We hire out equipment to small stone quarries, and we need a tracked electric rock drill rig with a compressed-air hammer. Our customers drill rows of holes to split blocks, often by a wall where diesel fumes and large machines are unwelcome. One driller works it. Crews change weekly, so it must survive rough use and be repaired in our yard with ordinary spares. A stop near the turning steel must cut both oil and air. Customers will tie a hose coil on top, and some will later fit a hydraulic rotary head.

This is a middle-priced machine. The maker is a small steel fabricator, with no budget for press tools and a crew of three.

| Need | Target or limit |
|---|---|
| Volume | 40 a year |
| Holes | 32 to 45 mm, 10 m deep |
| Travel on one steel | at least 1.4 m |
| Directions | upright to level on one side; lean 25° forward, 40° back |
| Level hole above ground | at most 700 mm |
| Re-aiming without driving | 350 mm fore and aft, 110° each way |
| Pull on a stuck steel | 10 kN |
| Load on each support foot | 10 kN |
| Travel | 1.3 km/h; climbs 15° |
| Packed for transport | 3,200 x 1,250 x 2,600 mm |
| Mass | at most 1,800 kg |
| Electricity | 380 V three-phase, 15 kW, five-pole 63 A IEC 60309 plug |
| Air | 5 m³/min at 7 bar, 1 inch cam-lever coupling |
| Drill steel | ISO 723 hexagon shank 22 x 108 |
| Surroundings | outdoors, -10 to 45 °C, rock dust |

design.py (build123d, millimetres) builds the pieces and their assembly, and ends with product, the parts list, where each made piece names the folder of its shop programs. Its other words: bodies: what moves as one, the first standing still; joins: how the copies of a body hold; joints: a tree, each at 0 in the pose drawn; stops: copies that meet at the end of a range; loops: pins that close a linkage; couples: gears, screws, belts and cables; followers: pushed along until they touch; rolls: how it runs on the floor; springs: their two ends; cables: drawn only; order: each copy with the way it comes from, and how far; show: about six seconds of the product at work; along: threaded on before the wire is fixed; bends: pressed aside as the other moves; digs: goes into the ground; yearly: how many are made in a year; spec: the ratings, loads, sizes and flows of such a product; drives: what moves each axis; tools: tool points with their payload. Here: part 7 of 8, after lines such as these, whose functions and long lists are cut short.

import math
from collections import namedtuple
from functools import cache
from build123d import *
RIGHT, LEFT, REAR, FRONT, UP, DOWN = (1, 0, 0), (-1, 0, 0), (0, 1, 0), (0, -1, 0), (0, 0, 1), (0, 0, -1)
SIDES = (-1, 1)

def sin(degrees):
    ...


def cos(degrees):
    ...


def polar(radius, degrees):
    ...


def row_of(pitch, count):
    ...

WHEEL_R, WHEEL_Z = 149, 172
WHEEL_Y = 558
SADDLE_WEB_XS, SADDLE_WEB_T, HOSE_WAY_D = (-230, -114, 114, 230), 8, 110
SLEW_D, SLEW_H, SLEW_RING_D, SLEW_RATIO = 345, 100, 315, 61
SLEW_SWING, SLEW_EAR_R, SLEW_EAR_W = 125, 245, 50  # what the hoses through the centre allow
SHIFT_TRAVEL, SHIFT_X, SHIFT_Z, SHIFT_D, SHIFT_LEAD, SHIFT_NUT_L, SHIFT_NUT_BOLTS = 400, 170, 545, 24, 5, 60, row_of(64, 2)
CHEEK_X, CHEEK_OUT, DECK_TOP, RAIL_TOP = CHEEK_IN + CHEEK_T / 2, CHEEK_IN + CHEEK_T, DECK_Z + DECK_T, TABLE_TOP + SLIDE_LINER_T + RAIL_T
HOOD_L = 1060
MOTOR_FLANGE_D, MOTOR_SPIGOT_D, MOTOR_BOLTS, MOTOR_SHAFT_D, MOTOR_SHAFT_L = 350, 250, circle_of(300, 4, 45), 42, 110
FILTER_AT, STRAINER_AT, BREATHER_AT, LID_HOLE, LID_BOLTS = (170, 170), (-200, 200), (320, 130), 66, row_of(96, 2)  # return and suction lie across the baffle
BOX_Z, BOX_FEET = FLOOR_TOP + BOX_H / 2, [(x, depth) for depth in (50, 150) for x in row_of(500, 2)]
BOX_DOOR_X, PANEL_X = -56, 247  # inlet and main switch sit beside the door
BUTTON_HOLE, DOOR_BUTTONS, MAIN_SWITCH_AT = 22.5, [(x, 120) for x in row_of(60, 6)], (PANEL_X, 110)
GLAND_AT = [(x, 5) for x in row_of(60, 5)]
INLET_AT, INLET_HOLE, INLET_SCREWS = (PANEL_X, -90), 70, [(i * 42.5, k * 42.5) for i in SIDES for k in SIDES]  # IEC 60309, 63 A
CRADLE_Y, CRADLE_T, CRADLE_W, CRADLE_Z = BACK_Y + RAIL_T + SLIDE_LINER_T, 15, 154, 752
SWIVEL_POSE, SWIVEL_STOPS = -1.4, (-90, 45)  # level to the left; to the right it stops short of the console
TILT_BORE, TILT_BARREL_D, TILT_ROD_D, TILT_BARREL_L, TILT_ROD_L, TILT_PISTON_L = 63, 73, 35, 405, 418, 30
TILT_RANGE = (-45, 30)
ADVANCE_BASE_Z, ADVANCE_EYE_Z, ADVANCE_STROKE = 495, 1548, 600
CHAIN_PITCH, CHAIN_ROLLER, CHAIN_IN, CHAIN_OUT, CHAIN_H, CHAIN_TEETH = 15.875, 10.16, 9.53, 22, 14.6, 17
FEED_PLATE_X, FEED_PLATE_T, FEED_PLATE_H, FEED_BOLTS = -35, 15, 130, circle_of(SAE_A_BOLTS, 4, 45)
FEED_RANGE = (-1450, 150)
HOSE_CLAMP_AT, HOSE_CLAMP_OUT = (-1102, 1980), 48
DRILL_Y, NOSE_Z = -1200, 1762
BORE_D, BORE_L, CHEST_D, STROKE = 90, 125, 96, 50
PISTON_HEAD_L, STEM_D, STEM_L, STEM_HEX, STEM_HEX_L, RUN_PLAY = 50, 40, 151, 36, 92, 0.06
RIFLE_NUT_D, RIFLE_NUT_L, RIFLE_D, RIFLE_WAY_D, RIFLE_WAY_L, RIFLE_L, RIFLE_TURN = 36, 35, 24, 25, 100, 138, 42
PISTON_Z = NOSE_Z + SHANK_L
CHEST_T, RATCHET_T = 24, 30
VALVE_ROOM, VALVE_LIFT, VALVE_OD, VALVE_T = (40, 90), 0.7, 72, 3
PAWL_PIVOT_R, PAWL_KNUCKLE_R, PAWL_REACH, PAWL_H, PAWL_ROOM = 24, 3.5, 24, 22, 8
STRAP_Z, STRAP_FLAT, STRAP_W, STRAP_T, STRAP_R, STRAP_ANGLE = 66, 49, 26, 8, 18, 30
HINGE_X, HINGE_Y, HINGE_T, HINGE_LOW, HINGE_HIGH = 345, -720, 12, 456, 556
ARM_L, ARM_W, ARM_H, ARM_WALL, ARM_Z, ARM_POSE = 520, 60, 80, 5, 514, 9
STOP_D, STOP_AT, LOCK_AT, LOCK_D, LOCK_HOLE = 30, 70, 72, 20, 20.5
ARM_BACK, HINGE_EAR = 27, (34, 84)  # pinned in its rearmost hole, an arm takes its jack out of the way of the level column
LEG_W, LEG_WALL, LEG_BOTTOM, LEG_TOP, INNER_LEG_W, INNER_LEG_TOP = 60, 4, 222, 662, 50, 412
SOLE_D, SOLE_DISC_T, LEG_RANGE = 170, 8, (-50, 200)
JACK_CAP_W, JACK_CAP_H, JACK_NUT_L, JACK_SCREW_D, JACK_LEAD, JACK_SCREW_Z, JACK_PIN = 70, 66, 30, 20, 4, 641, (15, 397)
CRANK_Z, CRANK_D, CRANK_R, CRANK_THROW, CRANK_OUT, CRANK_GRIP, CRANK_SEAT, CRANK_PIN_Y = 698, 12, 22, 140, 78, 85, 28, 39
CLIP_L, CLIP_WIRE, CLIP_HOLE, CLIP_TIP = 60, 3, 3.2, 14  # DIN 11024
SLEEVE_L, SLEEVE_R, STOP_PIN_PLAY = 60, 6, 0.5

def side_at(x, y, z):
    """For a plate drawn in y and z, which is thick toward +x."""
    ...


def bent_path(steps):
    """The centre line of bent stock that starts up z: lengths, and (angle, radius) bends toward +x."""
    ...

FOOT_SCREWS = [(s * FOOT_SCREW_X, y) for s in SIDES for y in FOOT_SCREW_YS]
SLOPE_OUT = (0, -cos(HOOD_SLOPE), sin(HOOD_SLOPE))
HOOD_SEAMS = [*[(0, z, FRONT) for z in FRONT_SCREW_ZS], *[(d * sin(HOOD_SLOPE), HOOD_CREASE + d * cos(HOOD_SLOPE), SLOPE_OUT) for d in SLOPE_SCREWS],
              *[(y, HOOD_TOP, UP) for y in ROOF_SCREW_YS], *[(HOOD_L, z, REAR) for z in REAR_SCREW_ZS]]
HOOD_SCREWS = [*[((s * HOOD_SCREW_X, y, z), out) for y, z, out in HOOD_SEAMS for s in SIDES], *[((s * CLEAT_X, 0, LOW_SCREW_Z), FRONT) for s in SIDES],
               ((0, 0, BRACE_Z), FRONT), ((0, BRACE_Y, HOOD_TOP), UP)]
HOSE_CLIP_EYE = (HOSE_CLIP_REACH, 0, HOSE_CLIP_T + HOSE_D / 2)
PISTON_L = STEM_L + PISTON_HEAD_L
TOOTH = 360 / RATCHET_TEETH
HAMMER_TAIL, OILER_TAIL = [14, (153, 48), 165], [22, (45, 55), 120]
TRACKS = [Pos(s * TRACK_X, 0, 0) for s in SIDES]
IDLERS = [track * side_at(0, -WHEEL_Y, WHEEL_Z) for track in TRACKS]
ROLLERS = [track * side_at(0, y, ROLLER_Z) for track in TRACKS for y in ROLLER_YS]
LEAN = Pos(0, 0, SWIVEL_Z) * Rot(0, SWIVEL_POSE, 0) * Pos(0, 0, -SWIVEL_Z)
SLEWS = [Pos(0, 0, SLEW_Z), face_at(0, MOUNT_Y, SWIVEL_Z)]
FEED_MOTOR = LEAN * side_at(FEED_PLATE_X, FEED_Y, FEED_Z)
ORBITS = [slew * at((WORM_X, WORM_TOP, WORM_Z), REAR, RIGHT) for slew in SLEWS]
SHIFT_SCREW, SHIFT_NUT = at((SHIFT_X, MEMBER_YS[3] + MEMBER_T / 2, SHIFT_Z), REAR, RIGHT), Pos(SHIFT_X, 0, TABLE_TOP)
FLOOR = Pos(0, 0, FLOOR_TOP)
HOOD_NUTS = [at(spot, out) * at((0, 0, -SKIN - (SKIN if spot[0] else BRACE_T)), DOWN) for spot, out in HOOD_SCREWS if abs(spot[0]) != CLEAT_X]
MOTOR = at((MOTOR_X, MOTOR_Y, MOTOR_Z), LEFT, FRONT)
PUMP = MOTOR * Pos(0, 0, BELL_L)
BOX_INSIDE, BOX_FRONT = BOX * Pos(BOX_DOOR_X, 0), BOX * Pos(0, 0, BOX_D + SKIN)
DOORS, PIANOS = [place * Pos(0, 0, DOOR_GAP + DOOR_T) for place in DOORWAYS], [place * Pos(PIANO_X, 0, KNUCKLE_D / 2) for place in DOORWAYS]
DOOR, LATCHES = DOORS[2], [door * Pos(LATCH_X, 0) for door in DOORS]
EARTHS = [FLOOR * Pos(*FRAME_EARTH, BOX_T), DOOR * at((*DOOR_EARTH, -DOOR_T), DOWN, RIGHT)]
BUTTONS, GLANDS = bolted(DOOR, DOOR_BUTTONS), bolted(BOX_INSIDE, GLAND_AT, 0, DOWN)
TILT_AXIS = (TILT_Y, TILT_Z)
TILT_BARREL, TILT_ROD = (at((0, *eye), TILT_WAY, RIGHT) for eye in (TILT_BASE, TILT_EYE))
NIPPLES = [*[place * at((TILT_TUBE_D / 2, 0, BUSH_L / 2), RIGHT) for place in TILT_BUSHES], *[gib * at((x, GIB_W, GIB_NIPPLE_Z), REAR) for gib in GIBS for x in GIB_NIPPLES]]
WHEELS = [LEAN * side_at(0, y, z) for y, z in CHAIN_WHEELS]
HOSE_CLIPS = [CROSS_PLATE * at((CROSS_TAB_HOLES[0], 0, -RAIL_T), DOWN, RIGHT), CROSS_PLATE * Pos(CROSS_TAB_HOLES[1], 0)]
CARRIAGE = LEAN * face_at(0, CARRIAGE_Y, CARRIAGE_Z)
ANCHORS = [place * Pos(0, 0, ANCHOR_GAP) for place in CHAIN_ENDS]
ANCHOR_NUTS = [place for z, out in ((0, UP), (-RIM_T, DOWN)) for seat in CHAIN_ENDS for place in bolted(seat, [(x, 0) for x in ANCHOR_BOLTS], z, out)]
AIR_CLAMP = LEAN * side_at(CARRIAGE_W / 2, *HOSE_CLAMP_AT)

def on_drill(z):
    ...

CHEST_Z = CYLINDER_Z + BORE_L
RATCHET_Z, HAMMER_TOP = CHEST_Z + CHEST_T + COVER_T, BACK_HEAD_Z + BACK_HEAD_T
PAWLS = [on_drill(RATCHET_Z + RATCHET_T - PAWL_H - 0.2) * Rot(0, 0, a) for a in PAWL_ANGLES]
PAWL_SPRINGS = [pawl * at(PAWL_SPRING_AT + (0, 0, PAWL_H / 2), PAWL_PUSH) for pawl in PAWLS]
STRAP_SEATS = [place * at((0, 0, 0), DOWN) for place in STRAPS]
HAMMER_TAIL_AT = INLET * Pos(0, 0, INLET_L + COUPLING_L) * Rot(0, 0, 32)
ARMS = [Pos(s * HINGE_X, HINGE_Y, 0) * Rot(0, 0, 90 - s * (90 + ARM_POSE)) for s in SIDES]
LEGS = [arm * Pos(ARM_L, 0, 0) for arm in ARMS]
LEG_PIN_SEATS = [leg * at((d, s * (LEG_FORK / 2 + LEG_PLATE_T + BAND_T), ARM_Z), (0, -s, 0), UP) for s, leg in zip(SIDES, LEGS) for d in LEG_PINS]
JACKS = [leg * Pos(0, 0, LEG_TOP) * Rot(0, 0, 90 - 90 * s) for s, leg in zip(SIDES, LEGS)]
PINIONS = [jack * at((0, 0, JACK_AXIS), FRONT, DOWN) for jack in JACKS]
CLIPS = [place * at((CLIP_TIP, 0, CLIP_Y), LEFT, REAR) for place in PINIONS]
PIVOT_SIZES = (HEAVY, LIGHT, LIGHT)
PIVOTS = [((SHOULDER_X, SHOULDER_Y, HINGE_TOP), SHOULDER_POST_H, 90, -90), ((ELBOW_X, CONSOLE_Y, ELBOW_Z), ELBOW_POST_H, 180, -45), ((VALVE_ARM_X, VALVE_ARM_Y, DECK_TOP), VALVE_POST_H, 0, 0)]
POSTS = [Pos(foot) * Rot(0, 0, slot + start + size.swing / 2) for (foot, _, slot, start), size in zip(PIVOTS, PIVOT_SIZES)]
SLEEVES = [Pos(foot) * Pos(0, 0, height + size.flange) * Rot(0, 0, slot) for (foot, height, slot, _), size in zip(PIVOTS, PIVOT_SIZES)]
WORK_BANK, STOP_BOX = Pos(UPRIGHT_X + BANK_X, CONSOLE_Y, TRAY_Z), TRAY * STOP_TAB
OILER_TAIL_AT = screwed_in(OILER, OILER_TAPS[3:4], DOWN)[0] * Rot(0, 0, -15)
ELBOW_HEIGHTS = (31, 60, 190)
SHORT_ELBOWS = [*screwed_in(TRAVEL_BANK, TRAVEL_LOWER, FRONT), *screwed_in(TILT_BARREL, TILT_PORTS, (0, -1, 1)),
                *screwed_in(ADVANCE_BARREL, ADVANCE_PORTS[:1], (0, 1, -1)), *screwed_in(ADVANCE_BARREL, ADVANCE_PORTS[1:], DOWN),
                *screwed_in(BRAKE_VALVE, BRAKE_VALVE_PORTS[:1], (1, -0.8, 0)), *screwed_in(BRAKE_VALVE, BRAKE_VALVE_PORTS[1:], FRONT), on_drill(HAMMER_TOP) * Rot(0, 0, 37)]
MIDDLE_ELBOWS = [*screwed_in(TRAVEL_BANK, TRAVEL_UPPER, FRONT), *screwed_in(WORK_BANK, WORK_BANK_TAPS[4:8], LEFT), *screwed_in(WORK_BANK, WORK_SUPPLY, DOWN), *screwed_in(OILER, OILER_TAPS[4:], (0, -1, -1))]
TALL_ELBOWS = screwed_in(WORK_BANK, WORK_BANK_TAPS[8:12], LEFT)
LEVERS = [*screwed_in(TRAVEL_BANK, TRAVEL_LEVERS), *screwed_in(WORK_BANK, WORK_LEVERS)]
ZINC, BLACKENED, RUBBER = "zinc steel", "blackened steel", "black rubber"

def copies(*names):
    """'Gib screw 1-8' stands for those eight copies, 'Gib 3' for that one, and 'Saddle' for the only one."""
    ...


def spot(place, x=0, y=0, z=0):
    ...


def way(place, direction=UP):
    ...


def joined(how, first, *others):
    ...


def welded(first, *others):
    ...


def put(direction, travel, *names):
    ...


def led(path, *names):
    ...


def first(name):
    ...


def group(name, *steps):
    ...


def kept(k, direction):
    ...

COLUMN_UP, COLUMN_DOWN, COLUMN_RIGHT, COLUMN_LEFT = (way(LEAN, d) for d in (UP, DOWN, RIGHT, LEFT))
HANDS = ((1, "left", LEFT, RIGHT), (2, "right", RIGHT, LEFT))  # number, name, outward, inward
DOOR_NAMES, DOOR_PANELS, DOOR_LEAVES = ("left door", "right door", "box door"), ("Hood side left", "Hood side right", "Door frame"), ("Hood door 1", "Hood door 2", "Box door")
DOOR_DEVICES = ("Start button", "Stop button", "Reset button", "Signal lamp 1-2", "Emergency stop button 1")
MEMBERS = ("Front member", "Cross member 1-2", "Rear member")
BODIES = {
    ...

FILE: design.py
    "carriage": copies(
        "Carriage plate", "Carriage rim 1-2", "Hammer seat 1-2", "Wear shoe 1-4", "Wear shoe bolt 1-8", "Chain anchor 1-2", "Anchor bolt 1-4", "Hammer screw 1-4", "Hammer cylinder", "Port plug 1-2", "Piston guide", "Front head",
        "Back head", "Side rod 1-2", "Side rod nut 1-2", "Side rod long nut 1-2", "Valve chest", "Valve cover", "Ratchet ring", "Valve dowel 1-2", "Flushing tube", "Retainer spring 1-2", "Retainer screw 1-2",
        "Chain dog 1-2", "Anchor nut 1-8", "Shoe shim 1-4", "Shoe keeper 1-4", "Guide liner", "Head gasket", "Air hose clamp", "Short hose elbow 11", "Inlet swivel", "Hose coupling", "Hammer hose tail"),
    "retainer": copies("Retainer ring", "Retainer washer", "Retainer strap 1-2"),
    "valve disc": copies("Valve disc"),
    "chuck": copies("Chuck", "Chuck bush", "Drill steel"),
    "piston": copies("Piston", "Rifle nut"),
    "rifle bar": copies("Rifle bar", "Pawl spring 1-4"),
    **{f"pawl {k}": copies(f"Pawl {k}") for k in range(1, 5)},
    **{f"{hand} stabilizer": copies(f"Arm knuckle {k}", f"Stabilizer arm {k}", f"Lock sleeve {k}", f"Outer leg {k}", f"Jack head {k}",
                                    *[f"{name} {2 * k - 1}-{2 * k}" for name in ("Arm sleeve", "Leg shim", "Leg plate", "Leg band", "Leg pin", "Leg pin clip", "Jack head screw")])
       for k, hand, _, _ in HANDS},
    **{f"{hand} {body}": copies(*[f"{name} {k}" for name in names]) for k, hand, _, _ in HANDS
       for body, names in (("lock pin", ["Lock pin"]), ("leg", ["Inner leg", "Leg disc", "Jack nut", "Jack nut pin"]), ("jack screw", ["Jack screw"]), ("pinion", ["Jack pinion"]),
                           ("crank", ["Crank", "Crank pin", "Crank grip"]), ("crank clip", ["Crank clip"]))},
    "console bow": copies("Shoulder sleeve", "Shoulder bush 1-2", "Console bow", "Elbow post", "Pivot stop pin 1", "Pivot spring 1", "Pivot cap 1", "Pivot bolt 2"),
    "console": copies("Pivot sleeve 1", "Console forearm", "Console upright", "Console rib", "Console tray", "Guard hoop", "Oiler plate", "Work valve bank", "Valve bank bolt 1-4", "Valve lever 4-7", "Middle hose elbow 6-12",
                      "Tall hose elbow 1-4", "Feed pressure gauge", "Main pressure gauge", "Pull pressure gauge", "Stop box", "Stop box screw 1-2", "Emergency stop button 2", "Line oiler", "Oiler bolt 1-2", "Air cock", "Air stop valve", "Oiler hose tail"),
    "valve arm": copies("Pivot sleeve 2", "Valve arm", "Valve upright", "Valve plate", "Travel valve bank", "Valve bank bolt 5-8", "Valve lever 1-3", "Short hose elbow 1-4", "Middle hose elbow 1-5",
                        "Stop box 2", "Travel stop screw 1-2", "Emergency stop button 3"),
}

NUT_HOLDERS = [*["Hood side left", "Hood side right"] * len(HOOD_SEAMS), "Hood brace 1", "Hood brace 2"]

JOINS = [
    *[join for k in (1, 2) for join in (
        *welded(f"Track frame {k}", f"Bulkhead {k}", f"Bulkhead {k + 2}", f"Drive plate {k}", "Cross beam 1-2"), *welded(f"Cross beam {k}", "Saddle", "Saddle web 1-4"), *welded("Cross beam 2", f"Drive plate {k}"),
        *welded(f"Idler yoke {k}", f"Yoke pad {k}"), *welded(f"Frame doubler {k}", f"Frame side {k}", "Front member", f"Frame gusset {2 * k - 1}-{2 * k}"), *welded(f"Deck rib {k}", "Deck", "Cross member 1-2"),
        *welded(f"Tank bearer {k}", f"Tank post {2 * k - 1}-{2 * k}", "Tank shell"), *welded(f"Feed rib {k}", "Feed plate", "Column channel"),
        *welded(f"Frame side {k}", "Deck", f"Shift rail {k}", *MEMBERS, f"Lashing lug {k}", f"Hinge quadrant {k}", f"Hinge shelf {k}", f"Hinge gusset {k}"),
        *welded(f"Hinge quadrant {k}", f"Hinge gusset {k}", f"Hinge stop {2 * k - 1}-{2 * k}"),
        *welded(f"Tank end {HANDS[k - 1][1]}", "Tank shell", "Hood floor"), *welded(f"Hood brace {k}", "Hood side left", "Hood side right"),
        *welded(f"Tilt cheek {k}", "Mount plate", "Tilt tube"), *joined("press", "Tilt tube", f"Tilt bush {k}"), *welded(f"Cradle rib {k}", "Cradle tube", "Swivel plate"),
        *welded(f"Stabilizer arm {k}", f"Arm knuckle {k}", f"Lock sleeve {k}", f"Arm sleeve {2 * k - 1}-{2 * k}"), *welded(f"Outer leg {k}", f"Leg shim {2 * k - 1}-{2 * k}"), *welded(f"Inner leg {k}", f"Leg disc {k}"),
        *joined("press", f"Jack nut {k}", f"Jack nut pin {k}"), *joined("press", f"Crank {k}", f"Crank pin {k}", f"Crank grip {k}"))],
    *welded("Saddle", "Saddle web 1-4", "Saddle pad", "Slew stop"), *welded("Turntable", "Stop ring"), *[join for k in range(1, 5) for join in welded(f"Leg plate {k}", f"Leg shim {k}", f"Leg band {k}")],
    *welded("Tilt tube", "Swivel stop"), *welded("Hinge shelf 1", "Hinge stop 2"), *welded("Hinge shelf 2", "Hinge stop 4"),
    *welded("Front member", "Frame gusset 1-4"), *welded("Deck", *MEMBERS, "Deck lug 1-2", "Tank post 1-4", "Valve arm post"), *welded("Hinge quadrant 2", "Shoulder post"),
    *welded("Tank shell", "Drain boss 1-2", "Tank baffle", "Tank tab", "Hood floor"), *welded("Horn plate", "Tank end right", "Hood floor", "Cable horn"), *welded("Hood floor", "Motor bed 1-2", "Hood cleat 1-2"),
    *welded("Hood roof", "Roof lug 1-4"), *welded("Electrical box", "Door frame", "Box side 1-2"), *welded("Door frame", "Box side 1-2"), *joined("glue", "Hood front", "Notch trim"),
    *[join for k, (leaf, panel) in enumerate(zip(DOOR_LEAVES, DOOR_PANELS), 1) for join in (
        *welded(leaf, f"Door hinge flap {k}"), *joined("glue", leaf, f"Door gasket {k}"), *joined("press", panel, f"Door hinge nut {3 * k - 2}-{3 * k}"))],
    *[join for k, holder in enumerate(NUT_HOLDERS) for join in joined("press", holder, f"Hood nut {k + 1}")],
    *joined("clamp", "DIN rail 1", "Motor breaker", "Contactor 1-3", "Overload relay"), *joined("clamp", "DIN rail 2", "Phase relay", "Power supply", "Safety relay", "Control breaker", "Terminal block"),
    *welded("Cradle tube", "Swivel plate", "Cradle plate"),
    *welded("Column channel", "Guide plate", "Slide bar", "Top flange", "Column sole", "Axle boss 5-8", "Cross plate", "Horn pad", "Feed plate", "Weld nut 1-2"), *welded("Horn pad", "Rope horn"),
    *welded("Guide plate", "Top flange", "Column sole", "Stop peg 1-2", "Axle boss 1-4"), *welded("Column sole", "Foot spike"), *welded("Cross plate", "Advance lug 1-2"), *welded("Column cap", "Lifting eye"),
    *welded("Guide back", "Guide arm 1-4"), *joined("linked", "Foot plate", "Rope spring"),
    *welded("Carriage plate", "Carriage rim 1-2", "Hammer seat 1-2"), *welded("Carriage rim 1", "Carriage rim 2", "Air hose clamp"), *[join for k in (1, 2) for join in welded(f"Chain anchor {k}", f"Chain dog {k}")],
    *joined("press", "Chuck", "Chuck bush"), *joined("press", "Piston guide", "Guide liner"), *joined("press", "Piston", "Rifle nut"), *joined("press", "Back head", "Flushing tube", "Valve dowel 1-2"),
    *welded("Retainer ring", "Retainer strap 1-2", "Retainer washer"),
    *joined("press", "Shoulder sleeve", "Shoulder bush 1-2"), *joined("press", "Shoulder post", "Shoulder stop pin"), *joined("press", "Elbow post", "Pivot stop pin 1"), *joined("press", "Valve arm post", "Pivot stop pin 2"),
    *welded("Console bow", "Shoulder sleeve", "Elbow post"), *welded("Console forearm", "Pivot sleeve 1", "Console upright", "Console rib"), *welded("Console upright", "Console rib", "Console tray", "Oiler plate"),
    *welded("Console tray", "Guard hoop"), *welded("Valve arm", "Pivot sleeve 2", "Valve upright"), *welded("Valve upright", "Valve plate"),
]


def track_unit(k, out, inward):
    return [
        group(f"tension rod {k}", first(f"Tension bolt {k}"), put(FRONT, 30, f"Tension nut {k + 6}")),
        group(f"tensioner {k}", first(f"Idler yoke {k}"), put(REAR, 30, f"Yoke pad {k}"), put(FRONT, 400, f"@tension rod {k}"), put(REAR, 360, f"Spring seat {k}"), put(REAR, 360, f"Recoil spring {k}"),
              put(REAR, 270, f"Spring seat {k + 2}"), put(REAR, 200, f"Tension nut {k}"), put(REAR, 120, f"Tension nut {k + 2}")),
        put(FRONT, 660, f"@tensioner {k}"), led([(0, 75, 0), (0, 0, -200)], f"Tension nut {k + 4}"), put(FRONT, 260, f"Idler {k}", f"Idler axle {k}"),
        *[put(DOWN, 140, f"Bottom roller {n}", f"Roller axle {n}") for n in range(3 * k - 2, 3 * k + 1)],
        put(LEFT, 30, f"Idler slider {k}"), put(RIGHT, 30, f"Idler slider {k + 2}"),
        put(LEFT, 50, f"Idler screw {k}", f"Roller bolt {3 * k - 2}-{3 * k}"), put(RIGHT, 50, f"Idler screw {k + 2}", f"Roller bolt {3 * k + 4}-{3 * k + 6}"),
        put(out, 320, f"Travel motor {k}", f"Travel drum {k}"), led([Vector(inward) * 140, (0, 320, 0)], f"Travel motor screw {8 * k - 7}-{8 * k}"),
        put(out, 150, f"Track sprocket {k}"), put(out, 120, f"Sprocket screw {8 * k - 7}-{8 * k}"), {"put": copies(f"Rubber track {k}"), "in_place": "wound"}]  # hooked on the sprocket and levered over the idler, which is drawn back for it


def slewing_drive(k):
    return [f"Slewing drive housing {k}", f"Slewing drive seal {k}", f"Slewing ring {k}", f"Slewing worm {k}"]


def orbital_motor(k):
    out = way(ORBITS[k - 1])
    return put(out, 80, f"Orbital motor {k}", f"Orbital motor shaft {k}"), *[led([Vector(out) * 45, Vector(way(ORBITS[k - 1], aside)) * 120], f"Orbital motor bolt {2 * k - n}") for n, aside in ((1, LEFT), (0, RIGHT))]


def stabilizer(k):
    out, across, crank = way(ARMS[k - 1], RIGHT), way(LEG_PIN_SEATS[2 * k - 1]), way(PINIONS[k - 1])
    back, pair = [-v for v in across], f"{2 * k - 1}-{2 * k}"
    return [
        group(f"stabilizer arm {k}", first(f"Arm knuckle {k}"), put(out, 30, f"Stabilizer arm {k}"), put(across, 80, f"Arm sleeve {pair}"), put(UP, 90, f"Lock sleeve {k}")), put(out, 220, f"@stabilizer arm {k}"),
        put(DOWN, 130, f"Hinge pin {k}"), put(UP, 40, f"Hinge stud {k}"), put(UP, 40, f"Keeper washer {7 + k}"), put(UP, 40, f"Hinge nut {k}"), put(UP, 140, f"Lock pin {k}"),
        group(f"leg {k}", first(f"Outer leg {k}"), *[put(way(LEGS[k - 1], side), 30, f"Leg {layer} {2 * k - n}") for layer in ("shim", "plate", "band") for n, side in ((1, FRONT), (0, REAR))],
              put(UP, 400, f"Jack head {k}", f"Jack screw {k}", f"Jack pinion {k}", f"Jack nut {k}"), put(way(LEGS[k - 1], LEFT), 160, f"Jack head screw {2 * k - 1}"), put(out, 30, f"Jack head screw {2 * k}"),
              group(f"inner leg {k}", first(f"Leg disc {k}"), put(UP, 30, f"Inner leg {k}")), put(DOWN, 240, f"@inner leg {k}"), put(out, 120, f"Jack nut pin {k}")),
        put(out, 160, f"@leg {k}"), put(back, 115, f"Leg pin {pair}"), put(UP, 40, f"Leg pin clip {2 * k - 1}"), put(DOWN, 40, f"Leg pin clip {2 * k}"),
        group(f"crank {k}", first(f"Crank {k}"), put(way(PINIONS[k - 1], REAR), 60, f"Crank pin {k}"), put(crank, 80, f"Crank grip {k}")), put(crank, 50, f"@crank {k}"), put(way(CLIPS[k - 1]), 40, f"Crank clip {k}")]


def pivot_piece(k, name):
    return f"Pivot {name} {k - 1}" if k > 1 else f"Shoulder {name}"


def hung(k, name):
    return put(UP, 90, name), put(way(POSTS[k - 1], RIGHT), 50, pivot_piece(k, "stop pin")), put(UP, 20, pivot_piece(k, "spring")), put(UP, 30, pivot_piece(k, "cap")), put(UP, 40, f"Pivot bolt {k}")


def clinched(name):
    return group(name.lower(), first(name), *[put(way(HOOD_NUTS[k]), 8, f"Hood nut {k + 1}") for k, holder in enumerate(NUT_HOLDERS) if holder == name])


def earthed(k, stud):
    inward = way(EARTHS[k - 1])
    return put(way(EARTHS[k - 1], DOWN), 40, stud), put(inward, 25, f"Earth nut {k}"), put(inward, 20, f"Earth terminal {k}"), put(inward, 20, f"Earth lock nut {k}")


def screwed(name, places, start=1, travel=30):
    return [put(way(place), travel, f"{name} {start + k}") for k, place in enumerate(places)]


def door(k, *devices):
    """Made up with its hinge and latch, it is hooked behind the doorway's edge and screwed on."""
    out, back, name = way(DOORS[k - 1]), way(DOORS[k - 1], DOWN), DOOR_NAMES[k - 1]
    return [
        group(name, first(DOOR_LEAVES[k - 1]), put(back, 30, f"Door hinge flap {k}", f"Door hinge leaf {k}"), put(out, 40, f"Latch body {k}", f"Latch spindle {k}"), put(back, 40, f"Panel nut {12 + k}"),
              put(back, 30, f"Latch tongue {k}"), put(back, 30, f"Latch screw {k}"), *devices, put(back, 60, f"Door gasket {k}")),
        led([Vector(way(DOORS[k - 1], LEFT)) * 16, Vector(out) * 80], f"@{name}"), put(out, 40, f"Door hinge screw {3 * k - 2}-{3 * k}")]


def into_box(x):
    """The way out through the box's doorway for a nut behind the fixed panel."""
    return [(0, -45, 0), (x - BOX_DOOR_X, 0, 0), (0, 140, 0)]


SHOE_LAYERS = ("Wear shoe", "Shoe shim", "Shoe keeper")

ORDER = [
    # Undercarriage
    first("Cross beam 1"), put(LEFT, 30, "Track frame 1"), put(RIGHT, 30, "Track frame 2"), put(UP, 120, "Cross beam 2"), put(DOWN, 200, "Bulkhead 1-4"), put(REAR, 120, "Drive plate 1-2"),
    put(UP, 60, "Saddle web 1-4"), put(UP, 200, "Saddle"), put(UP, 30, "Saddle pad", "Slew stop"),
    *[step for k, _, out, inward in HANDS for step in track_unit(k, out, inward)],
    put(UP, 40, *slewing_drive(1)), put(DOWN, 320, "Saddle screw 1-8"), *orbital_motor(1),
    group("turntable", first("Turntable"), put(DOWN, 30, "Stop ring")), put(UP, 30, "@turntable"), put(UP, 80, "Turntable bolt 1-8"), put(UP, 30, "Shift nut", "Slide liner 1-2"), put(UP, 120, "Shift nut bolt 1-2"),
    # Upper frame with its tank
    group("upper frame", first("Deck"), put(DOWN, 30, "Frame side 1-2"), put(DOWN, 160, *MEMBERS), put(DOWN, 160, "Frame doubler 1-2", "Deck rib 1-2"), put(DOWN, 170, "Frame gusset 2", "Frame gusset 4"), put(DOWN, 60, "Frame gusset 1", "Frame gusset 3"), put(DOWN, 70, "Shift rail 1-2"),
          put(UP, 130, "Deck lug 1-2", "Tank post 1-4", "Valve arm post"), put(UP, 30, "Tank bearer 1-2"),
          *[step for k, _, out, _ in HANDS for step in (put(out, 40, f"Lashing lug {k}", f"Hinge quadrant {k}", f"Hinge shelf {k}"), put(out, 220, f"Hinge stop {2 * k - 1}"), put(FRONT, 80, f"Hinge stop {2 * k}"),
                                                        put(UP, 160, f"Hinge gusset {k}"))],
          put(UP, 160, "Shoulder post"), put(UP, 30, "Tank shell"), put(DOWN, 30, "Drain boss 1-2"), put(UP, 200, "Tank end left", "Tank end right", "Tank baffle"), put(FRONT, 30, "Tank tab"), put(UP, 30, "Hood floor"), put(RIGHT, 150, "Horn plate"), put(RIGHT, 40, "Cable horn"),
          put(UP, 70, "Motor bed 1-2", "Hood cleat 1-2")),
    put(UP, 200, "@upper frame"), put(LEFT, 60, "Gib 1"), put(RIGHT, 60, "Gib 2"), led([(0, 0, 45), (-260, 0, 0)], "Gib screw 1-4"), led([(0, 0, 45), (260, 0, 0)], "Gib screw 5-8"),
    *screwed("Grease nipple", NIPPLES[2:6], 3), group("shift screw", first("Shift screw"), put(REAR, 130, "Shift bearing", "Shift bearing race"), put(REAR, 70, "Shift lock nut")),
    put(REAR, 1080, "@shift screw"), put(REAR, 50, "Shift bearing screw 1-4"), put(REAR, 50, "Handwheel"), *kept(6, REAR),
    # Power unit, electrical box and hood
    put(UP, 200, "Return filter", "Suction strainer", "Filler breather"), put(UP, 110, "Tank lid bolt 1-4"), put(LEFT, 160, "Sight glass"), put(RIGHT, 160, "Return coupler"), put(DOWN, 40, "Drain plug 1-2"), put(UP, 80, "Motor mount 1-4"),
    *[led([Vector(out) * 40, (0, 120, 0), Vector(out) * 140], name) for k, _, out, _ in HANDS for name in (f"Cover gasket {k}", f"Tank cover {k}", f"Tank cover bolt {8 * k - 7}-{8 * k}")],
    group("motor and pump", {"put": copies("Electric motor", "Motor rotor")}, put(LEFT, 70, "Coupling"), put(LEFT, 190, "Bell housing"), put(LEFT, 220, "Bell housing bolt 1-4"), put(LEFT, 70, "Pump", "Pump shaft"),
          put(LEFT, 170, "Pump bolt 1-2"), *[led([(26, 0, 0), (0, -x, y)], f"Bell housing nut {k + 1}") for k, (x, y) in enumerate(MOTOR_BOLTS)]),
    put(UP, 60, "@motor and pump"), led([(0, 0, 42), (0, -360, 0)], "Motor foot bolt 1", "Motor foot bolt 3"), led([(0, 0, 42), (0, 480, 0)], "Motor foot bolt 2", "Motor foot bolt 4"),
    put(UP, 400, "Oil cooler"), put(UP, 420, "Cooler bolt 1-2"),
    group("upper rail", first("DIN rail 1"), put(LEFT, 300, "Contactor 2"), put(RIGHT, 220, "Contactor 1"), put(LEFT, 220, "Contactor 3"), put(RIGHT, 130, "Motor breaker"), put(LEFT, 130, "Overload relay")),
    group("lower rail", first("DIN rail 2"), put(RIGHT, 240, "Safety relay"), put(RIGHT, 190, "Power supply"), put(RIGHT, 120, "Phase relay"), put(LEFT, 280, "Control breaker"), put(LEFT, 220, "Terminal block")),
    group("door frame", first("Door frame"), put(FRONT, 10, "Door hinge nut 7-9")),
    group("electrical box", first("Electrical box"), put(REAR, 210, "Box side 1-2"), put(REAR, 30, "@door frame"), put(FRONT, 30, "Cable gland 1-5"), put(REAR, 220, "Panel nut 8-12"),
          put(REAR, 60, "Main switch", "Mains inlet"), led(into_box(PANEL_X), "Panel nut 7"), put(REAR, 100, "Inlet screw 1-4"), *[led(into_box(PANEL_X + x), f"Inlet nut {k + 1}") for k, (x, _) in enumerate(INLET_SCREWS)],
          put(REAR, 220, "@upper rail"), put(REAR, 220, "@lower rail"), put(REAR, 220, "DIN rail screw 1-4"), put(FRONT, 30, "DIN rail nut 1-4")),
    put(REAR, 240, "@electrical box"), *[led([(0, 0, 42), (x - BOX_DOOR_X, 0, 0), (0, 240 - depth, 0)], f"Box bolt {k + 1}") for k, (x, depth) in enumerate(BOX_FEET)], *earthed(1, "Frame earth stud"),
    *door(3, put(REAR, 60, *DOOR_DEVICES), put(FRONT, 60, "Panel nut 1-6"), *earthed(2, "Door earth stud")),
    *[clinched(name) for name in ("Hood side left", "Hood side right", "Hood brace 1", "Hood brace 2")],
    group("hood frame", first("@hood brace 1"), put(LEFT, 30, "@hood side left"), put(RIGHT, 30, "@hood side right"), put(UP, 60, "@hood brace 2"),
          put(RIGHT, 10, "Door hinge nut 1-3"), put(LEFT, 10, "Door hinge nut 4-6")),
    put(UP, 500, "@hood frame"), *[led([(0, 0, 45), (-math.copysign(30, x), 0, 0), (0, -y - 60 if y < HOOD_L / 2 else 160, 0)], f"Hood foot bolt {k + 1}") for k, (x, y) in enumerate(FOOT_SCREWS)],
    group("front", first("Hood front"), put(DOWN, 180, "Notch trim")), put(FRONT, 240, "@front"),
    group("roof", first("Hood roof"), put(UP, 30, "Roof lug 1-4")), put(UP, 780, "@roof"),
    *[put(out, 25, *[f"Hood screw {k + 1}" for k, screw in enumerate(HOOD_SCREWS) if screw[1] == out]) for out in (FRONT, SLOPE_OUT, UP, REAR)], *door(1), *door(2),
    # Tilt bracket and cradle
    group("tilt bracket", first("Mount plate"), put(REAR, 30, "Tilt cheek 1-2"), put(RIGHT, 440, "Tilt tube"), put(RIGHT, 90, "Swivel stop"), put(LEFT, 60, "Tilt bush 1"), put(RIGHT, 60, "Tilt bush 2"), put(UP, 30, "Grease nipple 1-2"),
          put(FRONT, 30, *slewing_drive(2)), put(REAR, 200, "Slewing drive screw 1-6"), *orbital_motor(2), put(LEFT, 110, "Cylinder pin 3"), *kept(3, RIGHT)),
    put(FRONT, 900, "Tilt cylinder", "Tilt cylinder rod"), put(LEFT, 110, "Cylinder pin 1"), *kept(1, RIGHT),
    put(FRONT, 320, "@tilt bracket"), put(LEFT, 90, "Tilt pin 1"), put(RIGHT, 90, "Tilt pin 2"), put(LEFT, 40, "Tilt pin screw 1-2"), put(RIGHT, 40, "Tilt pin screw 3-4"),
    put(LEFT, 110, "Cylinder pin 2"), *kept(2, RIGHT), *screwed("Short hose elbow", SHORT_ELBOWS[4:6], 5),
    group("cradle", first("Swivel plate"), put(FRONT, 30, "Cradle tube"), put(FRONT, 100, "Cradle rib 1-2"), put(FRONT, 30, "Cradle plate"),
          put(COLUMN_UP, 540, "Advance cylinder", "Advance cylinder rod"), put(COLUMN_LEFT, 200, "Cylinder pin 4"), *kept(4, COLUMN_RIGHT), *screwed("Short hose elbow", SHORT_ELBOWS[6:8], 7)),
    put(FRONT, 40, "@cradle"), put(FRONT, 140, "Slewing ring bolt 1-6"),
    # Column with its feed
    group("column", first("Column channel"), put(COLUMN_LEFT, 60, "Axle boss 5", "Axle boss 7", "Horn pad"), put(COLUMN_LEFT, 30, "Rope horn"), put(COLUMN_RIGHT, 60, "Axle boss 6", "Axle boss 8"), put(FRONT, 60, "Weld nut 1-2"),
          put(FRONT, 30, "Guide plate"), put(FRONT, 40, "Axle boss 1-4", "Stop peg 1-2"), put(REAR, 30, "Slide bar", "Cross plate", "Feed plate"), put(REAR, 130, "Advance lug 1-2", "Feed rib 1-2"),
          put(COLUMN_DOWN, 70, "Column sole"), put(COLUMN_DOWN, 70, "Foot spike"),
          put(FRONT, 110, "Chain wheel 1", "Chain wheel race 1"), put(FRONT, 110, "Chain wheel 2", "Chain wheel race 2"),
          *[led([Vector(along) * 32, (0, 120, 0)], f"Chain wheel {k}", f"Chain wheel race {k}") for k, along in ((3, COLUMN_DOWN), (4, COLUMN_UP))],
          put(COLUMN_RIGHT, 140, "Chain wheel axle 1-4"), put(FRONT, 40, "Axle set screw 1-4"), put(REAR, 60, "Axle set screw 5-8"), put(COLUMN_UP, 30, "Top flange"),
          group("cap", first("Column cap"), put(COLUMN_UP, 30, "Lifting eye")), put(COLUMN_UP, 30, "@cap"), put(COLUMN_DOWN, 40, "Cap bolt 1-4"),
          put(COLUMN_LEFT, 90, "Feed motor", "Feed shaft"), *[led([Vector(COLUMN_LEFT) * 38, Vector(COLUMN_UP) * 2 * y], f"Feed motor bolt {k + 1}") for k, (x, y) in enumerate(FEED_BOLTS)],
          put(COLUMN_RIGHT, 70, "Feed sprocket"), *kept(7, COLUMN_RIGHT),
          put(COLUMN_RIGHT, 30, "Brake valve"), put(COLUMN_RIGHT, 45, "Brake valve bolt 1-2"), *screwed("Short hose elbow", SHORT_ELBOWS[8:10], 9),
          put(REAR, 30, "Hose clip 1"), put(REAR, 40, "Hose clip bolt 1"), put(FRONT, 120, "Hose clip 2"), put(COLUMN_LEFT, 60, "Hose clamp 1"), put(COLUMN_UP, 90, "Hose clamp 2"), put(FRONT, 110, "Hose clamp bolt 1-2", "Hose clip bolt 2"),
          put(FRONT, 30, "Grommet"), put(FRONT, 60, "Rope switch"), put(FRONT, 60, "Rope switch screw 1-2"), put(FRONT, 50, "Foot plate"), put(FRONT, 50, "Foot plate bolt 1-2"), {"put": copies("Rope spring"), "in_place": "threaded"},
          group("rod guide", first("Guide back"), put(FRONT, 30, "Guide arm 1-4"), put(FRONT, 100, "Rod guide"), put(COLUMN_UP, 110, "Rod guide bolt 1-2"), put(COLUMN_DOWN, 40, "Rod guide nut 1-2"),
                put(COLUMN_UP, 70, "Guide bush"), put(FRONT, 45, "Guide set screw 1-2")),
          put(FRONT, 50, "@rod guide"), put(FRONT, 240, "Guide back screw 1-2")),
    put(FRONT, 30, "Slide liner 3-4"), put(FRONT, 160, "@column"), put(COLUMN_LEFT, 60, "Gib 3"), put(COLUMN_RIGHT, 60, "Gib 4"), put(FRONT, 140, "Gib screw 9-16"), *screwed("Grease nipple", NIPPLES[6:], 7),
    put(COLUMN_LEFT, 110, "Cylinder pin 5"), *kept(5, COLUMN_RIGHT),
    # Top hammer and carriage
    group("piston", first("Piston"), put(COLUMN_UP, 50, "Rifle nut")),
    group("chuck", first("Chuck"), put(COLUMN_DOWN, 120, "Chuck bush")),
    group("piston guide", first("Piston guide"), put(COLUMN_DOWN, 50, "Guide liner")),
    group("rifle bar", first("Rifle bar"), *screwed("Pawl spring", PAWL_SPRINGS, travel=40), put(COLUMN_UP, 40, "Pawl 1-4")),
    group("back head", first("Back head"), put(COLUMN_DOWN, 40, "Valve dowel 1-2")),
    group("hammer", first("Hammer cylinder"), put(REAR, 60, "Port plug 1-2"), put(COLUMN_DOWN, 80, "@piston"), put(COLUMN_DOWN, 160, "@piston guide"), put(COLUMN_DOWN, 120, "@chuck"), put(COLUMN_DOWN, 230, "Front head"),
          put(COLUMN_UP, 90, "Valve chest"), put(COLUMN_UP, 70, "Valve disc"), put(COLUMN_UP, 60, "Valve cover"), put(COLUMN_UP, 50, "Ratchet ring"), put(COLUMN_UP, 190, "@rifle bar"),
          put(COLUMN_UP, 20, "Head gasket"), put(COLUMN_UP, 80, "@back head"), put(COLUMN_UP, 450, "Flushing tube"),
          put(COLUMN_UP, 400, "Side rod 1-2"), put(COLUMN_UP, 40, "Side rod nut 1-2"), put(COLUMN_DOWN, 240, "Side rod long nut 1-2"),
          put(COLUMN_UP, 30, "Short hose elbow 11"), put(COLUMN_UP, 40, "Inlet swivel"), put(COLUMN_UP, 30, "Hose coupling"), put(COLUMN_UP, 30, "Hammer hose tail")),
    group("carriage", first("Carriage plate"), put(COLUMN_DOWN, 180, "Carriage rim 1"), put(COLUMN_UP, 180, "Carriage rim 2"), put(FRONT, 110, "Hammer seat 1-2"),
          put(COLUMN_RIGHT, 30, "Air hose clamp"), *[put(REAR, 30, f"{name} 1-2") for name in SHOE_LAYERS], put(FRONT, 130, "Wear shoe bolt 1-4")),
    put(COLUMN_LEFT, 220, "@carriage"), *[put(COLUMN_RIGHT, 100, f"{name} 3-4") for name in SHOE_LAYERS], put(FRONT, 130, "Wear shoe bolt 5-8"),
    *[group(f"anchor {k + 1}", first(f"Chain anchor {k + 1}"), put(way(place), 60, f"Chain dog {k + 1}")) for k, place in enumerate(ANCHORS)], put(FRONT, 100, "@anchor 1"), put(FRONT, 100, "@anchor 2"),
    put(FRONT, 100, "Anchor nut 1-4"), put(COLUMN_DOWN, 100, "Anchor bolt 1-2"), put(COLUMN_UP, 100, "Anchor bolt 3-4"), *screwed("Anchor nut", ANCHOR_NUTS[4:], 5, 45), {"put": copies("Feed chain"), "in_place": "wound"},
    put(FRONT, 60, "@hammer"), put(REAR, 130, "Hammer screw 1-4"), put(COLUMN_DOWN, 1800, "Drill steel"),
    group("retainer", first("Retainer ring"), put(COLUMN_LEFT, 30, "Retainer strap 1"), put(COLUMN_RIGHT, 30, "Retainer strap 2"), put(FRONT, 80, "Retainer washer")),
    put(FRONT, 120, "@retainer"), *[put(way(seat), 40, f"Retainer {name} {k + 1}") for name in ("spring", "screw") for k, seat in enumerate(STRAP_SEATS)],
    # Stabilizers and valve stations
    *stabilizer(1), *stabilizer(2),
    group("console bow", first("Console bow"), put(REAR, 30, "Shoulder sleeve"), put(UP, 30, "Elbow post"), put(DOWN, 30, "Shoulder bush 1"), put(UP, 30, "Shoulder bush 2")), *hung(1, "@console bow"),
    group("console", first("Console upright"), put(LEFT, 30, "Console forearm"), put(LEFT, 30, "Pivot sleeve 1"), put(UP, 140, "Console rib"), put(DOWN, 30, "Oiler plate"), put(UP, 50, "Console tray"),
          put(UP, 30, "Work valve bank"), put(DOWN, 60, "Valve bank bolt 1-4"), put(UP, 100, "Guard hoop"), *screwed("Valve lever", LEVERS[3:], 4), *screwed("Middle hose elbow", MIDDLE_ELBOWS[5:11], 6),
          put(UP, 30, "Tall hose elbow 1-4", "Feed pressure gauge", "Main pressure gauge", "Pull pressure gauge"), put(way(STOP_BOX), 30, "Stop box"), put(way(STOP_BOX, DOWN), 30, "Stop box screw 1-2"), put(way(STOP_BOX), 60, "Emergency stop button 2"),
          put(DOWN, 30, "Line oiler"), put(UP, 40, "Oiler bolt 1-2"), put(UP, 25, "Air cock"), put(REAR, 40, "Air stop valve"), put(FRONT, 30, "Oiler hose tail"), put(RIGHT, 30, "Middle hose elbow 12")),
    *hung(2, "@console"),
    group("valve arm", first("Valve arm"), put(RIGHT, 30, "Pivot sleeve 2"), put(UP, 30, "Valve upright"), put(FRONT, 30, "Valve plate"), put(FRONT, 30, "Travel valve bank"), put(REAR, 70, "Valve bank bolt 5-8"),
          *screwed("Valve lever", LEVERS[:3]), put(FRONT, 30, "Short hose elbow 1-4"), put(FRONT, 30, "Middle hose elbow 1-5"),
          put(REAR, 30, "Stop box 2"), put(FRONT, 180, "Travel stop screw 1-2"), put(REAR, 60, "Emergency stop button 3")),
    *hung(3, "@valve arm"),
]


def hinge(name, on, moves, place, axis=UP, **more):
    return {"name": name, "type": "hinge", "on": on, "moves": moves, "at": spot(place), "axis": way(place, axis), **more}


def slide(name, on, moves, place, axis=UP, **more):
    return {**hinge(name, on, moves, place, axis, **more), "type": "slide"}


def stop(joint, value, *between):
    return {"joint": joint, "at": value, "between": copies(*between)}


def geared(follows, drive, ratio, *between):
    return {"follows": follows, "drive": drive, "ratio": ratio, "between": copies(*between), "unit": True}


def belted(follows, drive, belt, *between, **more):
    return {"follows": follows, "drive": drive, "between": copies(*between), "belt": copies(belt)[0], **more}


def drive(joint, fixed, moving, rated, peak, speed, brake=True):
    return {"joint": joint, "by": copies(fixed, moving), "rated": rated, "peak": peak, "speed": speed, "brake": brake}


def cranked(lift):
    return lift * 360 / JACK_LEAD


FEED_PER_DEGREE = CHAIN_TEETH * CHAIN_PITCH / 360
FEED_TURNS = [round(end / FEED_PER_DEGREE) for end in FEED_RANGE]
STOWED = 90 - ARM_POSE
HAMMER = on_drill(NOSE_Z)
RETAINER_SWING = (-0.3, 138.9)

PISTON_ROOM = CHEST_Z - PISTON_Z - PISTON_L  # at work, the air turns it back after its stroke

# The idlers slide in their slots against the recoil springs; they are listed where they rest
JOINTS = [
    *[joint for k, hand, _, _ in HANDS for joint in (
        hinge(f"{hand} track", "undercarriage", f"{hand} sprocket", TRACKS[k - 1] * side_at(0, WHEEL_Y, WHEEL_Z)), hinge(f"{hand} idler", "undercarriage", f"{hand} idler", IDLERS[k - 1]))],
    *[hinge(f"roller {k + 1}", "undercarriage", f"roller {k + 1}", place) for k, place in enumerate(ROLLERS)],
    hinge("slew", "undercarriage", "turntable", SLEWS[0] * Pos(0, 0, SLEW_H / 2), range=[-SLEW_SWING, SLEW_SWING]),
    hinge("slew worm", "undercarriage", "slew worm", ORBITS[0]),
    slide("shift", "turntable", "upper frame", Pos(0, 0, RAIL_TOP), REAR, range=[-SHIFT_TRAVEL / 2, SHIFT_TRAVEL / 2], holds_by=copies("Shift nut", "Shift screw")),
    hinge("handwheel", "upper frame", "shift screw", SHIFT_SCREW),
    *[joint for k, name in enumerate(DOOR_NAMES) for joint in (
        hinge(name, "upper frame", name, PIANOS[k], FRONT, range=[0, 90], after={f"{name} latch": 90}),
        hinge(f"{name} latch", name, f"{name} latch", LATCHES[k], range=[0, 90], holds_by=copies(f"Latch tongue {k + 1}", DOOR_PANELS[k])))],
    hinge("pump", "upper frame", "pump drive", MOTOR),
    hinge("tilt", "upper frame", "tilt bracket", side_at(0, *TILT_AXIS), range=list(TILT_RANGE)),
    hinge("tilt barrel", "upper frame", "tilt barrel", TILT_BARREL, RIGHT),
    slide("tilt rod", "tilt barrel", "tilt rod", TILT_BARREL * Pos(0, 0, TILT_BARREL_L)),
    hinge("swivel", "tilt bracket", "cradle", SLEWS[1] * Pos(0, 0, SLEW_H / 2), DOWN, range=[end - SWIVEL_POSE for end in SWIVEL_STOPS],
          after={"left stabilizer": -ARM_BACK, "console shoulder": -90}),  # for the column to lie level, the left arm is pinned back and the console, with the air hose, is swung forward
    hinge("swivel worm", "tilt bracket", "swivel worm", ORBITS[1]),
    slide("advance", "cradle", "column", LEAN * Pos(0, CRADLE_Y, CRADLE_Z), range=[-ADVANCE_STROKE / 2, ADVANCE_STROKE / 2]),
    hinge("feed drive", "column", "feed sprocket", FEED_MOTOR, DOWN, range=FEED_TURNS),
    slide("feed", "column", "carriage", CARRIAGE, REAR),
    *[hinge(f"chain wheel {k + 1}", "column", f"chain wheel {k + 1}", place, DOWN) for k, place in enumerate(WHEELS)],
    hinge("rotation", "carriage", "chuck", HAMMER),
    slide("blow", "chuck", "piston", on_drill(PISTON_Z + STEM_L), range=[0, PISTON_ROOM], holds_by="load"),
    slide("air valve", "carriage", "valve disc", on_drill(CHEST_Z + CHEST_T), range=[0, VALVE_LIFT], holds_by="load"),
    hinge("ratchet", "chuck", "rifle bar", on_drill(RATCHET_Z)),  # it runs in the valve chest, and its turn is counted from the chuck's
    hinge("retainer", "carriage", "retainer", on_drill(NOSE_Z + STRAP_Z), LEFT, range=list(RETAINER_SWING), holds_by=copies("Retainer spring 1", "Retainer strap 1")),
    *[hinge(f"pawl {k + 1}", "rifle bar", f"pawl {k + 1}", place * Pos(PAWL_PIVOT_R, 0, PAWL_H / 2), range=[0, 20]) for k, place in enumerate(PAWLS)],
    *[joint for k, hand, _, _ in HANDS for joint in (
        hinge(f"{hand} stabilizer", "upper frame", f"{hand} stabilizer", ARMS[k - 1] * Pos(0, 0, ARM_Z), (0, 0, -SIDES[k - 1]), range=[-ARM_BACK, STOWED], after={f"{hand} crank": cranked(100)}),
        slide(f"{hand} lock pin", f"{hand} stabilizer", f"{hand} lock pin", ARMS[k - 1] * Pos(LOCK_AT, 0, HINGE_HIGH), range=[0, 260], loose=True),
        slide(f"{hand} leg", f"{hand} stabilizer", f"{hand} leg", LEGS[k - 1] * Pos(0, 0, LEG_BOTTOM)),
        hinge(f"{hand} jack screw", f"{hand} stabilizer", f"{hand} jack screw", JACKS[k - 1]),
        hinge(f"{hand} crank", f"{hand} stabilizer", f"{hand} pinion", PINIONS[k - 1] * Pos(0, 0, JACK_CAP_W / 2), range=[cranked(end) for end in LEG_RANGE]),
        slide(f"{hand} crank socket", f"{hand} pinion", f"{hand} crank", PINIONS[k - 1] * Pos(0, 0, CRANK_PIN_Y), range=[0, 60], loose=True, after={f"{hand} crank clip": 40}),
        slide(f"{hand} crank clip", f"{hand} pinion", f"{hand} crank clip", CLIPS[k - 1] * Pos(0, 0, CLIP_TIP), range=[0, 40], comes_out=True, holds_by=copies(f"Crank clip {k}", f"Jack pinion {k}")))],
    *[hinge(name, on, moves, SLEEVES[k] * Pos(0, 0, SLEEVE_L / 2), range=[PIVOTS[k][3], PIVOTS[k][3] + PIVOT_SIZES[k].swing], holds_by=copies(pivot_piece(k + 1, "spring"), pivot_piece(k + 1, "sleeve") if k else "Shoulder bush 2"))
      for k, (name, on, moves) in enumerate((("console shoulder", "upper frame", "console bow"), ("console elbow", "console bow", "console"), ("valve arm", "upper frame", "valve arm")))],
]

STOPS = [
    *[stop("slew", s * SLEW_SWING, "Stop ring", "Slew stop") for s in SIDES], *[stop("swivel", end - SWIVEL_POSE, "Swivel plate", "Swivel stop") for end in SWIVEL_STOPS],
    stop("shift", -SHIFT_TRAVEL / 2, "Cross member 2", "Shift nut"), stop("shift", SHIFT_TRAVEL / 2, "Cross member 1", "Shift nut"),
    *[stop("advance", s * ADVANCE_STROKE / 2, "Advance cylinder rod", "Advance cylinder") for s in SIDES],
    *[end for k, name in enumerate(DOOR_NAMES, 1) for turn in (0, 90) for end in (stop(name, turn, f"Door hinge flap {k}", f"Door hinge leaf {k}"), stop(f"{name} latch", turn, f"Latch tongue {k}", f"Latch body {k}"))],
    stop("blow", 0, "Piston", "Drill steel"), stop("blow", PISTON_ROOM, "Piston", "Valve chest"), stop("air valve", 0, "Valve disc", "Valve chest"), stop("air valve", VALVE_LIFT, "Valve disc", "Valve cover"),
    stop("retainer", RETAINER_SWING[0], "Retainer washer", "Drill steel"), stop("retainer", RETAINER_SWING[1], "Retainer ring", "Front head"),
    *[end for k, hand, _, _ in HANDS for end in (
        stop(f"{hand} stabilizer", -ARM_BACK, f"Stabilizer arm {k}", f"Hinge stop {2 * k - 1}"), stop(f"{hand} stabilizer", STOWED, f"Stabilizer arm {k}", f"Hinge stop {2 * k}"),
        stop(f"{hand} crank", cranked(LEG_RANGE[0]), f"Jack nut {k}", f"Jack screw {k}"), stop(f"{hand} crank", cranked(LEG_RANGE[1]), f"Jack nut {k}", f"Jack head {k}"))],
    *[stop(name, PIVOTS[k][3] + end, pivot_piece(k + 1, "sleeve"), pivot_piece(k + 1, "stop pin")) for k, name in enumerate(("console shoulder", "console elbow", "valve arm")) for end in (0, PIVOT_SIZES[k].swing)],
]

COUPLES = [
    *[belted(f"{hand} idler", f"{hand} track", f"Rubber track {k}", f"Idler {k}", f"Track sprocket {k}") for k, hand, _, _ in HANDS],
    *[belted(f"roller {n}", f"{hand} track", f"Rubber track {k}", f"Bottom roller {n}", f"Track sprocket {k}") for k, hand, _, _ in HANDS for n in range(3 * k - 2, 3 * k + 1)],
    geared("slew worm", "slew", SLEW_RATIO, "Slewing worm 1", "Slewing ring 1"), geared("swivel worm", "swivel", SLEW_RATIO, "Slewing worm 2", "Slewing ring 2"),
    geared("handwheel", "shift", 360 / SHIFT_LEAD, "Shift screw", "Shift nut"),
    belted("feed", "feed drive", "Feed chain", "Chain dog 1", "Feed sprocket", ratio=FEED_PER_DEGREE),
    *[belted(f"chain wheel {k}", "feed drive", "Feed chain", f"Chain wheel {k}", "Feed sprocket", crossed=k > 2) for k in range(1, 5)],
    geared("ratchet", "blow", RIFLE_TURN / STROKE, "Rifle bar", "Rifle nut"),
    *[couple for k, hand, _, _ in HANDS for couple in (
        geared(f"{hand} jack screw", f"{hand} crank", -1, f"Jack screw {k}", f"Jack pinion {k}"), geared(f"{hand} leg", f"{hand} jack screw", -JACK_LEAD / 360, f"Jack nut {k}", f"Jack screw {k}"))],
]

DRIVES = [
    *[drive(f"{hand} track", f"Travel motor {k}", f"Travel drum {k}", 700, 900, 160) for k, hand, _, _ in HANDS],
    drive("slew", "Orbital motor 1", "Orbital motor shaft 1", 4000, 4600, 20), drive("swivel", "Orbital motor 2", "Orbital motor shaft 2", 4000, 4600, 20),
    drive("tilt", "Tilt cylinder", "Tilt cylinder rod", 6400, 6400, 12), drive("advance", "Advance cylinder", "Advance cylinder rod", 17000, 17000, 100),
    drive("feed drive", "Feed motor", "Feed shaft", 430, 560, 300),
    drive("pump", "Electric motor", "Motor rotor", 98, 220, 8760, False),
]

# On each up-stroke the pawls hold the rifle bar, so the piston turns chuck and steel; on the blow they slip three teeth.
DRILLED = [round(-depth / FEED_PER_DEGREE) for depth in range(110, 1000, 110)]
SHOW = [
    {"move": {"advance": 200, "left crank": cranked(130), "right crank": cranked(130), "pump": 720}, "seconds": 0.8},
    {"move": {"roll": 400, "pump": 1440}, "seconds": 0.9},
    {"move": {"slew": 25, "shift": -100, "tilt": -15, "swivel": 35, "pump": 2160}, "seconds": 1.2},
    {"move": {"slew": 0, "shift": 0, "tilt": 0, "swivel": 0, "pump": 2880}, "seconds": 1},
    {"move": {"advance": 0, "left crank": 0, "right crank": 0, "pump": 3600}, "seconds": 0.7},
    *[{"move": {"feed drive": turn, "rotation": -RIFLE_TURN - 3 * TOOTH * (k // 2), "blow": STROKE * (1 - k % 2)}, "seconds": 0.25, "steady": True} for k, turn in enumerate(DRILLED)],
]


def run(body, *points):
    return [(body, Vector(point), None) for point in points]


def end(body, place, point=(0, 0, 0), out=UP):
    """Where a hose or cable leaves a fitting, and which way."""
    return [(body, Vector(spot(place, *point)), Vector(way(place, out)))]


def elbow(body, place, height):
    return end(body, place, (50, 0, height), RIGHT)


def beside(stretch, k, count, r=11):
    """The place of line k of so many within a wrapped bundle."""
    across, up = polar(r, 360 * k / count)
    return [(body, point + (across * 0.7, across * 0.7, up), None) for body, point, _ in stretch]


def laid(d, points, finish=RUBBER):
    through = []
    for k, (body, point, out) in enumerate(points):
        before, after = points[max(k - 1, 0)][1], points[min(k + 1, len(points) - 1)][1]
        heading = (point - before).normalized() if k == len(points) - 1 else (after - point).normalized() if k == 0 else (point - before).normalized() + (after - point).normalized()
        if out is not None:
            heading = out * (-1 if k else 1)
        through.append([body, [round(v, 1) for v in point], [round(v, 3) for v in heading.normalized()]])
    return {"d": d, "finish": finish, "through": through}


UPPER = "upper frame"
# The ways that the wrapped bundles take, each from its valve station inward.
AIR_LOOP = [*run("console", (1095, -1165, 695)), *run(UPPER, (985, -1340, 670), (810, -1570, 675), (670, -1655, 715), (545, -1650, 810), (430, -1565, 965)),  # 2.4 m from the oiler to the carriage's clamp
            *run("carriage", (320, -1380, 1350), (190, -1135, 1755)), *run("carriage", spot(AIR_CLAMP, z=HOSE_CLAMP_OUT), (135, -1115, 2140))]
SUPPLY_BUNDLE = [*run("console", (1102, -800, 815), (1030, -770, 720)), *run(UPPER, (900, -730, 668), (700, -680, 685), (485, -630, 710), (350, -555, 675), (220, -420, 645))]
NOTCH_WAY = run(UPPER, (30, -300, 636), (-120, -210, 720), (-115, -100, 900), (-110, 0, 1010))
WORK_BUNDLE = [*run("console", (925, -755, 1030), (882, -740, 820)), *run(UPPER, (795, -700, 655), (655, -660, 585), (495, -620, 600), (335, -560, 640), (247, -530, 660))]
COLUMN_BUNDLE = [*run(UPPER, (167, -550, 735)), *run("tilt bracket", (85, -625, 812), (72, -715, 850))]
TRAVEL_BUNDLE = run("valve arm", (-731, -165, 820), (-692, -175, 705), (-570, -200, 618))
PUMP_BRANCH = run(UPPER, (-430, -260, 640), (-335, -300, 690), (-235, -230, 790), (-175, -100, 915), (-172, 0, 1000))
TRACK_BRANCH = run(UPPER, (-460, -280, 570), (-356, -350, 600), (-250, -310, 650), (-165, -170, 680), (-130, -50, 610))
KING_WAY = [*run("turntable", (-50, -10, 525), (0, 0, 450)), *run("undercarriage", (0, 0, 330))]
TRAVEL_ENDS = [*[elbow("valve arm", place, ELBOW_HEIGHTS[0]) for place in SHORT_ELBOWS[:4]], *[elbow("valve arm", place, ELBOW_HEIGHTS[1]) for place in MIDDLE_ELBOWS[:5]]]  # B, B, B, T; A, A, A, carry-over, P
WORK_ENDS = [*[elbow("console", place, ELBOW_HEIGHTS[1]) for place in MIDDLE_ELBOWS[5:9]], *[elbow("console", place, ELBOW_HEIGHTS[2]) for place in TALL_ELBOWS]]
ORBIT_PORTS = [(64, y, 86) for y in row_of(36, 2)]


def from_travel_valve(k):
    return [*TRAVEL_ENDS[k], *beside(TRAVEL_BUNDLE, k, len(TRAVEL_ENDS), 15)]


def below_deck(k, s):
    return [*from_travel_valve(k), *beside(TRACK_BRANCH + KING_WAY, k, 8), *beside(run("undercarriage", (s * 100, 0, 260), (s * SADDLE_WEB_XS[-1], 0, 257), (s * 290, 100, 270)), k, 8)]


def from_work_valve(k):
    start = WORK_ENDS[k][0][1]
    return [*WORK_ENDS[k], *run("console", (975 - 8 * (k // 4), (start.Y - 755) / 2, start.Z - 35 - 45 * (k // 4))), *beside(WORK_BUNDLE, k, 8, 15)]


def to_column(k):
    return [*from_work_valve(k), *beside(COLUMN_BUNDLE, k, 8, 9)]


def pigtail(x, r, z=1250):
    # One loose turn behind the column, which pays out as it advances and swivels
    return run("cradle", *[(x + 6 * k, -650 - r * cos(60 * k), z + r * sin(60 * k)) for k in range(7)])


def clipped(place, *point):
    """Where a line that runs up the column is held."""
    return [("column", Vector(spot(place, *point)), Vector(COLUMN_DOWN))]


def up_column(k):
    aside = 16 * k - 8
    return [*run("cradle", (45 + aside, -775 - aside, 960), (-35, -780 - aside, 1110)), *pigtail(-80, 123 + aside), *run("column", (45 + aside, -845 - aside, 1395)), *clipped(HOSE_CLIPS[k], *HOSE_CLIP_EYE),
            *run("column", (108 + aside, -950, 1790), (76 + aside, -965, 2165))]


def in_box(*points, body=UPPER):
    return run(body, *[spot(BOX_INSIDE, *point) for point in points])


def from_gland(k):
    x, y = GLAND_AT[k]
    return [*in_box((60 + 20 * k, -53, 37), (60 + 20 * k - 25, -40, 85), (x, y, 70), (x, y, 16)), *run(UPPER, spot(GLANDS[k], z=27))]


OVER_MOTOR = run(UPPER, (-60, 740, 1200), (-120, 610, 1300), (-125, 400, 1310), (-110, 170, 1150))
DOOR_LOOP = in_box((60, -175, 150), (-40, -180, 145), (-140, -170, 140), (-170, -110, 145), (-120, -70, 165), (-85, -110, 185))  # the earth lead's slack, which pays out as the door opens
INLET_BACK, SWITCH_BACK = (PANEL_X - BOX_DOOR_X, INLET_AT[1], 163), (PANEL_X - BOX_DOOR_X, MAIN_SWITCH_AT[1], 158)

# Mains, 380 V three-phase, 32 A: inlet 63 A - main switch - breaker 40 A - star-delta contactors - overload relay - terminals - motor 15 kW 30 A (7 x 2.5 mm2, 17 A a winding, with earth).
# The 2 A control breaker feeds the phase relay, the 24 V supply and, over the main contactor's side contacts, the cooler's fan, 380 V 0.4 A (4 x 1.5 mm2). Box, frame and door are earthed at their studs.
# Control, 24 V 2.5 A: the emergency stops on door, console and travel valve and the rope switch lie in series on the safety relay (7 x 0.75 mm2). Lamps: power, stopped.
# The reset button only arms that relay. Start and stop buttons work the contactors through their holding contact, so the motor stays off until it is started again.
# The safety relay drops the contactors and the air stop valve, 24 V 0.35 A, so a stop cuts both oil and air. The valve's coil only holds it: it opens when the driller lifts its knob
# at the console, in sight of the steel. The site's supply has the residual-current device. There are no encoders and no controller board.
# Oil, 22 L/min at 200 bar: strainer - pump - P of the travel bank (inlet relief; tracks, slew) - its carry-over - work bank (tilt, swivel, advance, feed) - cooler - filter - tank; T of the travel bank - filter.
# Track brakes open on their motors' pressure. Air, 5 m3/min at 7 bar: 1 inch cam-lever adapter - stop valve - cock - oiler - hammer, with a branch to the flushing tube.
CABLES = [
    # Air
    laid(46, [*end("console", OILER_TAIL_AT, bent_path(OILER_TAIL) @ 1, bent_path(OILER_TAIL) % 1), *AIR_LOOP, *end("carriage", HAMMER_TAIL_AT, bent_path(HAMMER_TAIL) @ 1, bent_path(HAMMER_TAIL) % 1)]),
    laid(12, [*elbow("console", MIDDLE_ELBOWS[11], ELBOW_HEIGHTS[1]), *run("console", (1275, -935, 765), (1195, -1060, 715)), *AIR_LOOP, *run("carriage", (116, -1112, 2245), (74, -1120, 2292)),
                  *elbow("carriage", SHORT_ELBOWS[10], ELBOW_HEIGHTS[0])]),
    # Spiral wraps
    laid(48, SUPPLY_BUNDLE + NOTCH_WAY), laid(50, WORK_BUNDLE), laid(36, WORK_BUNDLE[-1:] + COLUMN_BUNDLE), laid(50, TRAVEL_BUNDLE), laid(40, TRAVEL_BUNDLE[-1:] + PUMP_BRANCH), laid(42, TRAVEL_BUNDLE[-1:] + TRACK_BRANCH),
    # Suction, the travel bank's return, pressure, carry-over and return
    laid(30, [*end(UPPER, FLOOR * Pos(STRAINER_AT), (0, 60, 36), REAR), *run(UPPER, (-255, 385, 962)), *end(UPPER, PUMP, (0, -82, 100), FRONT)]),
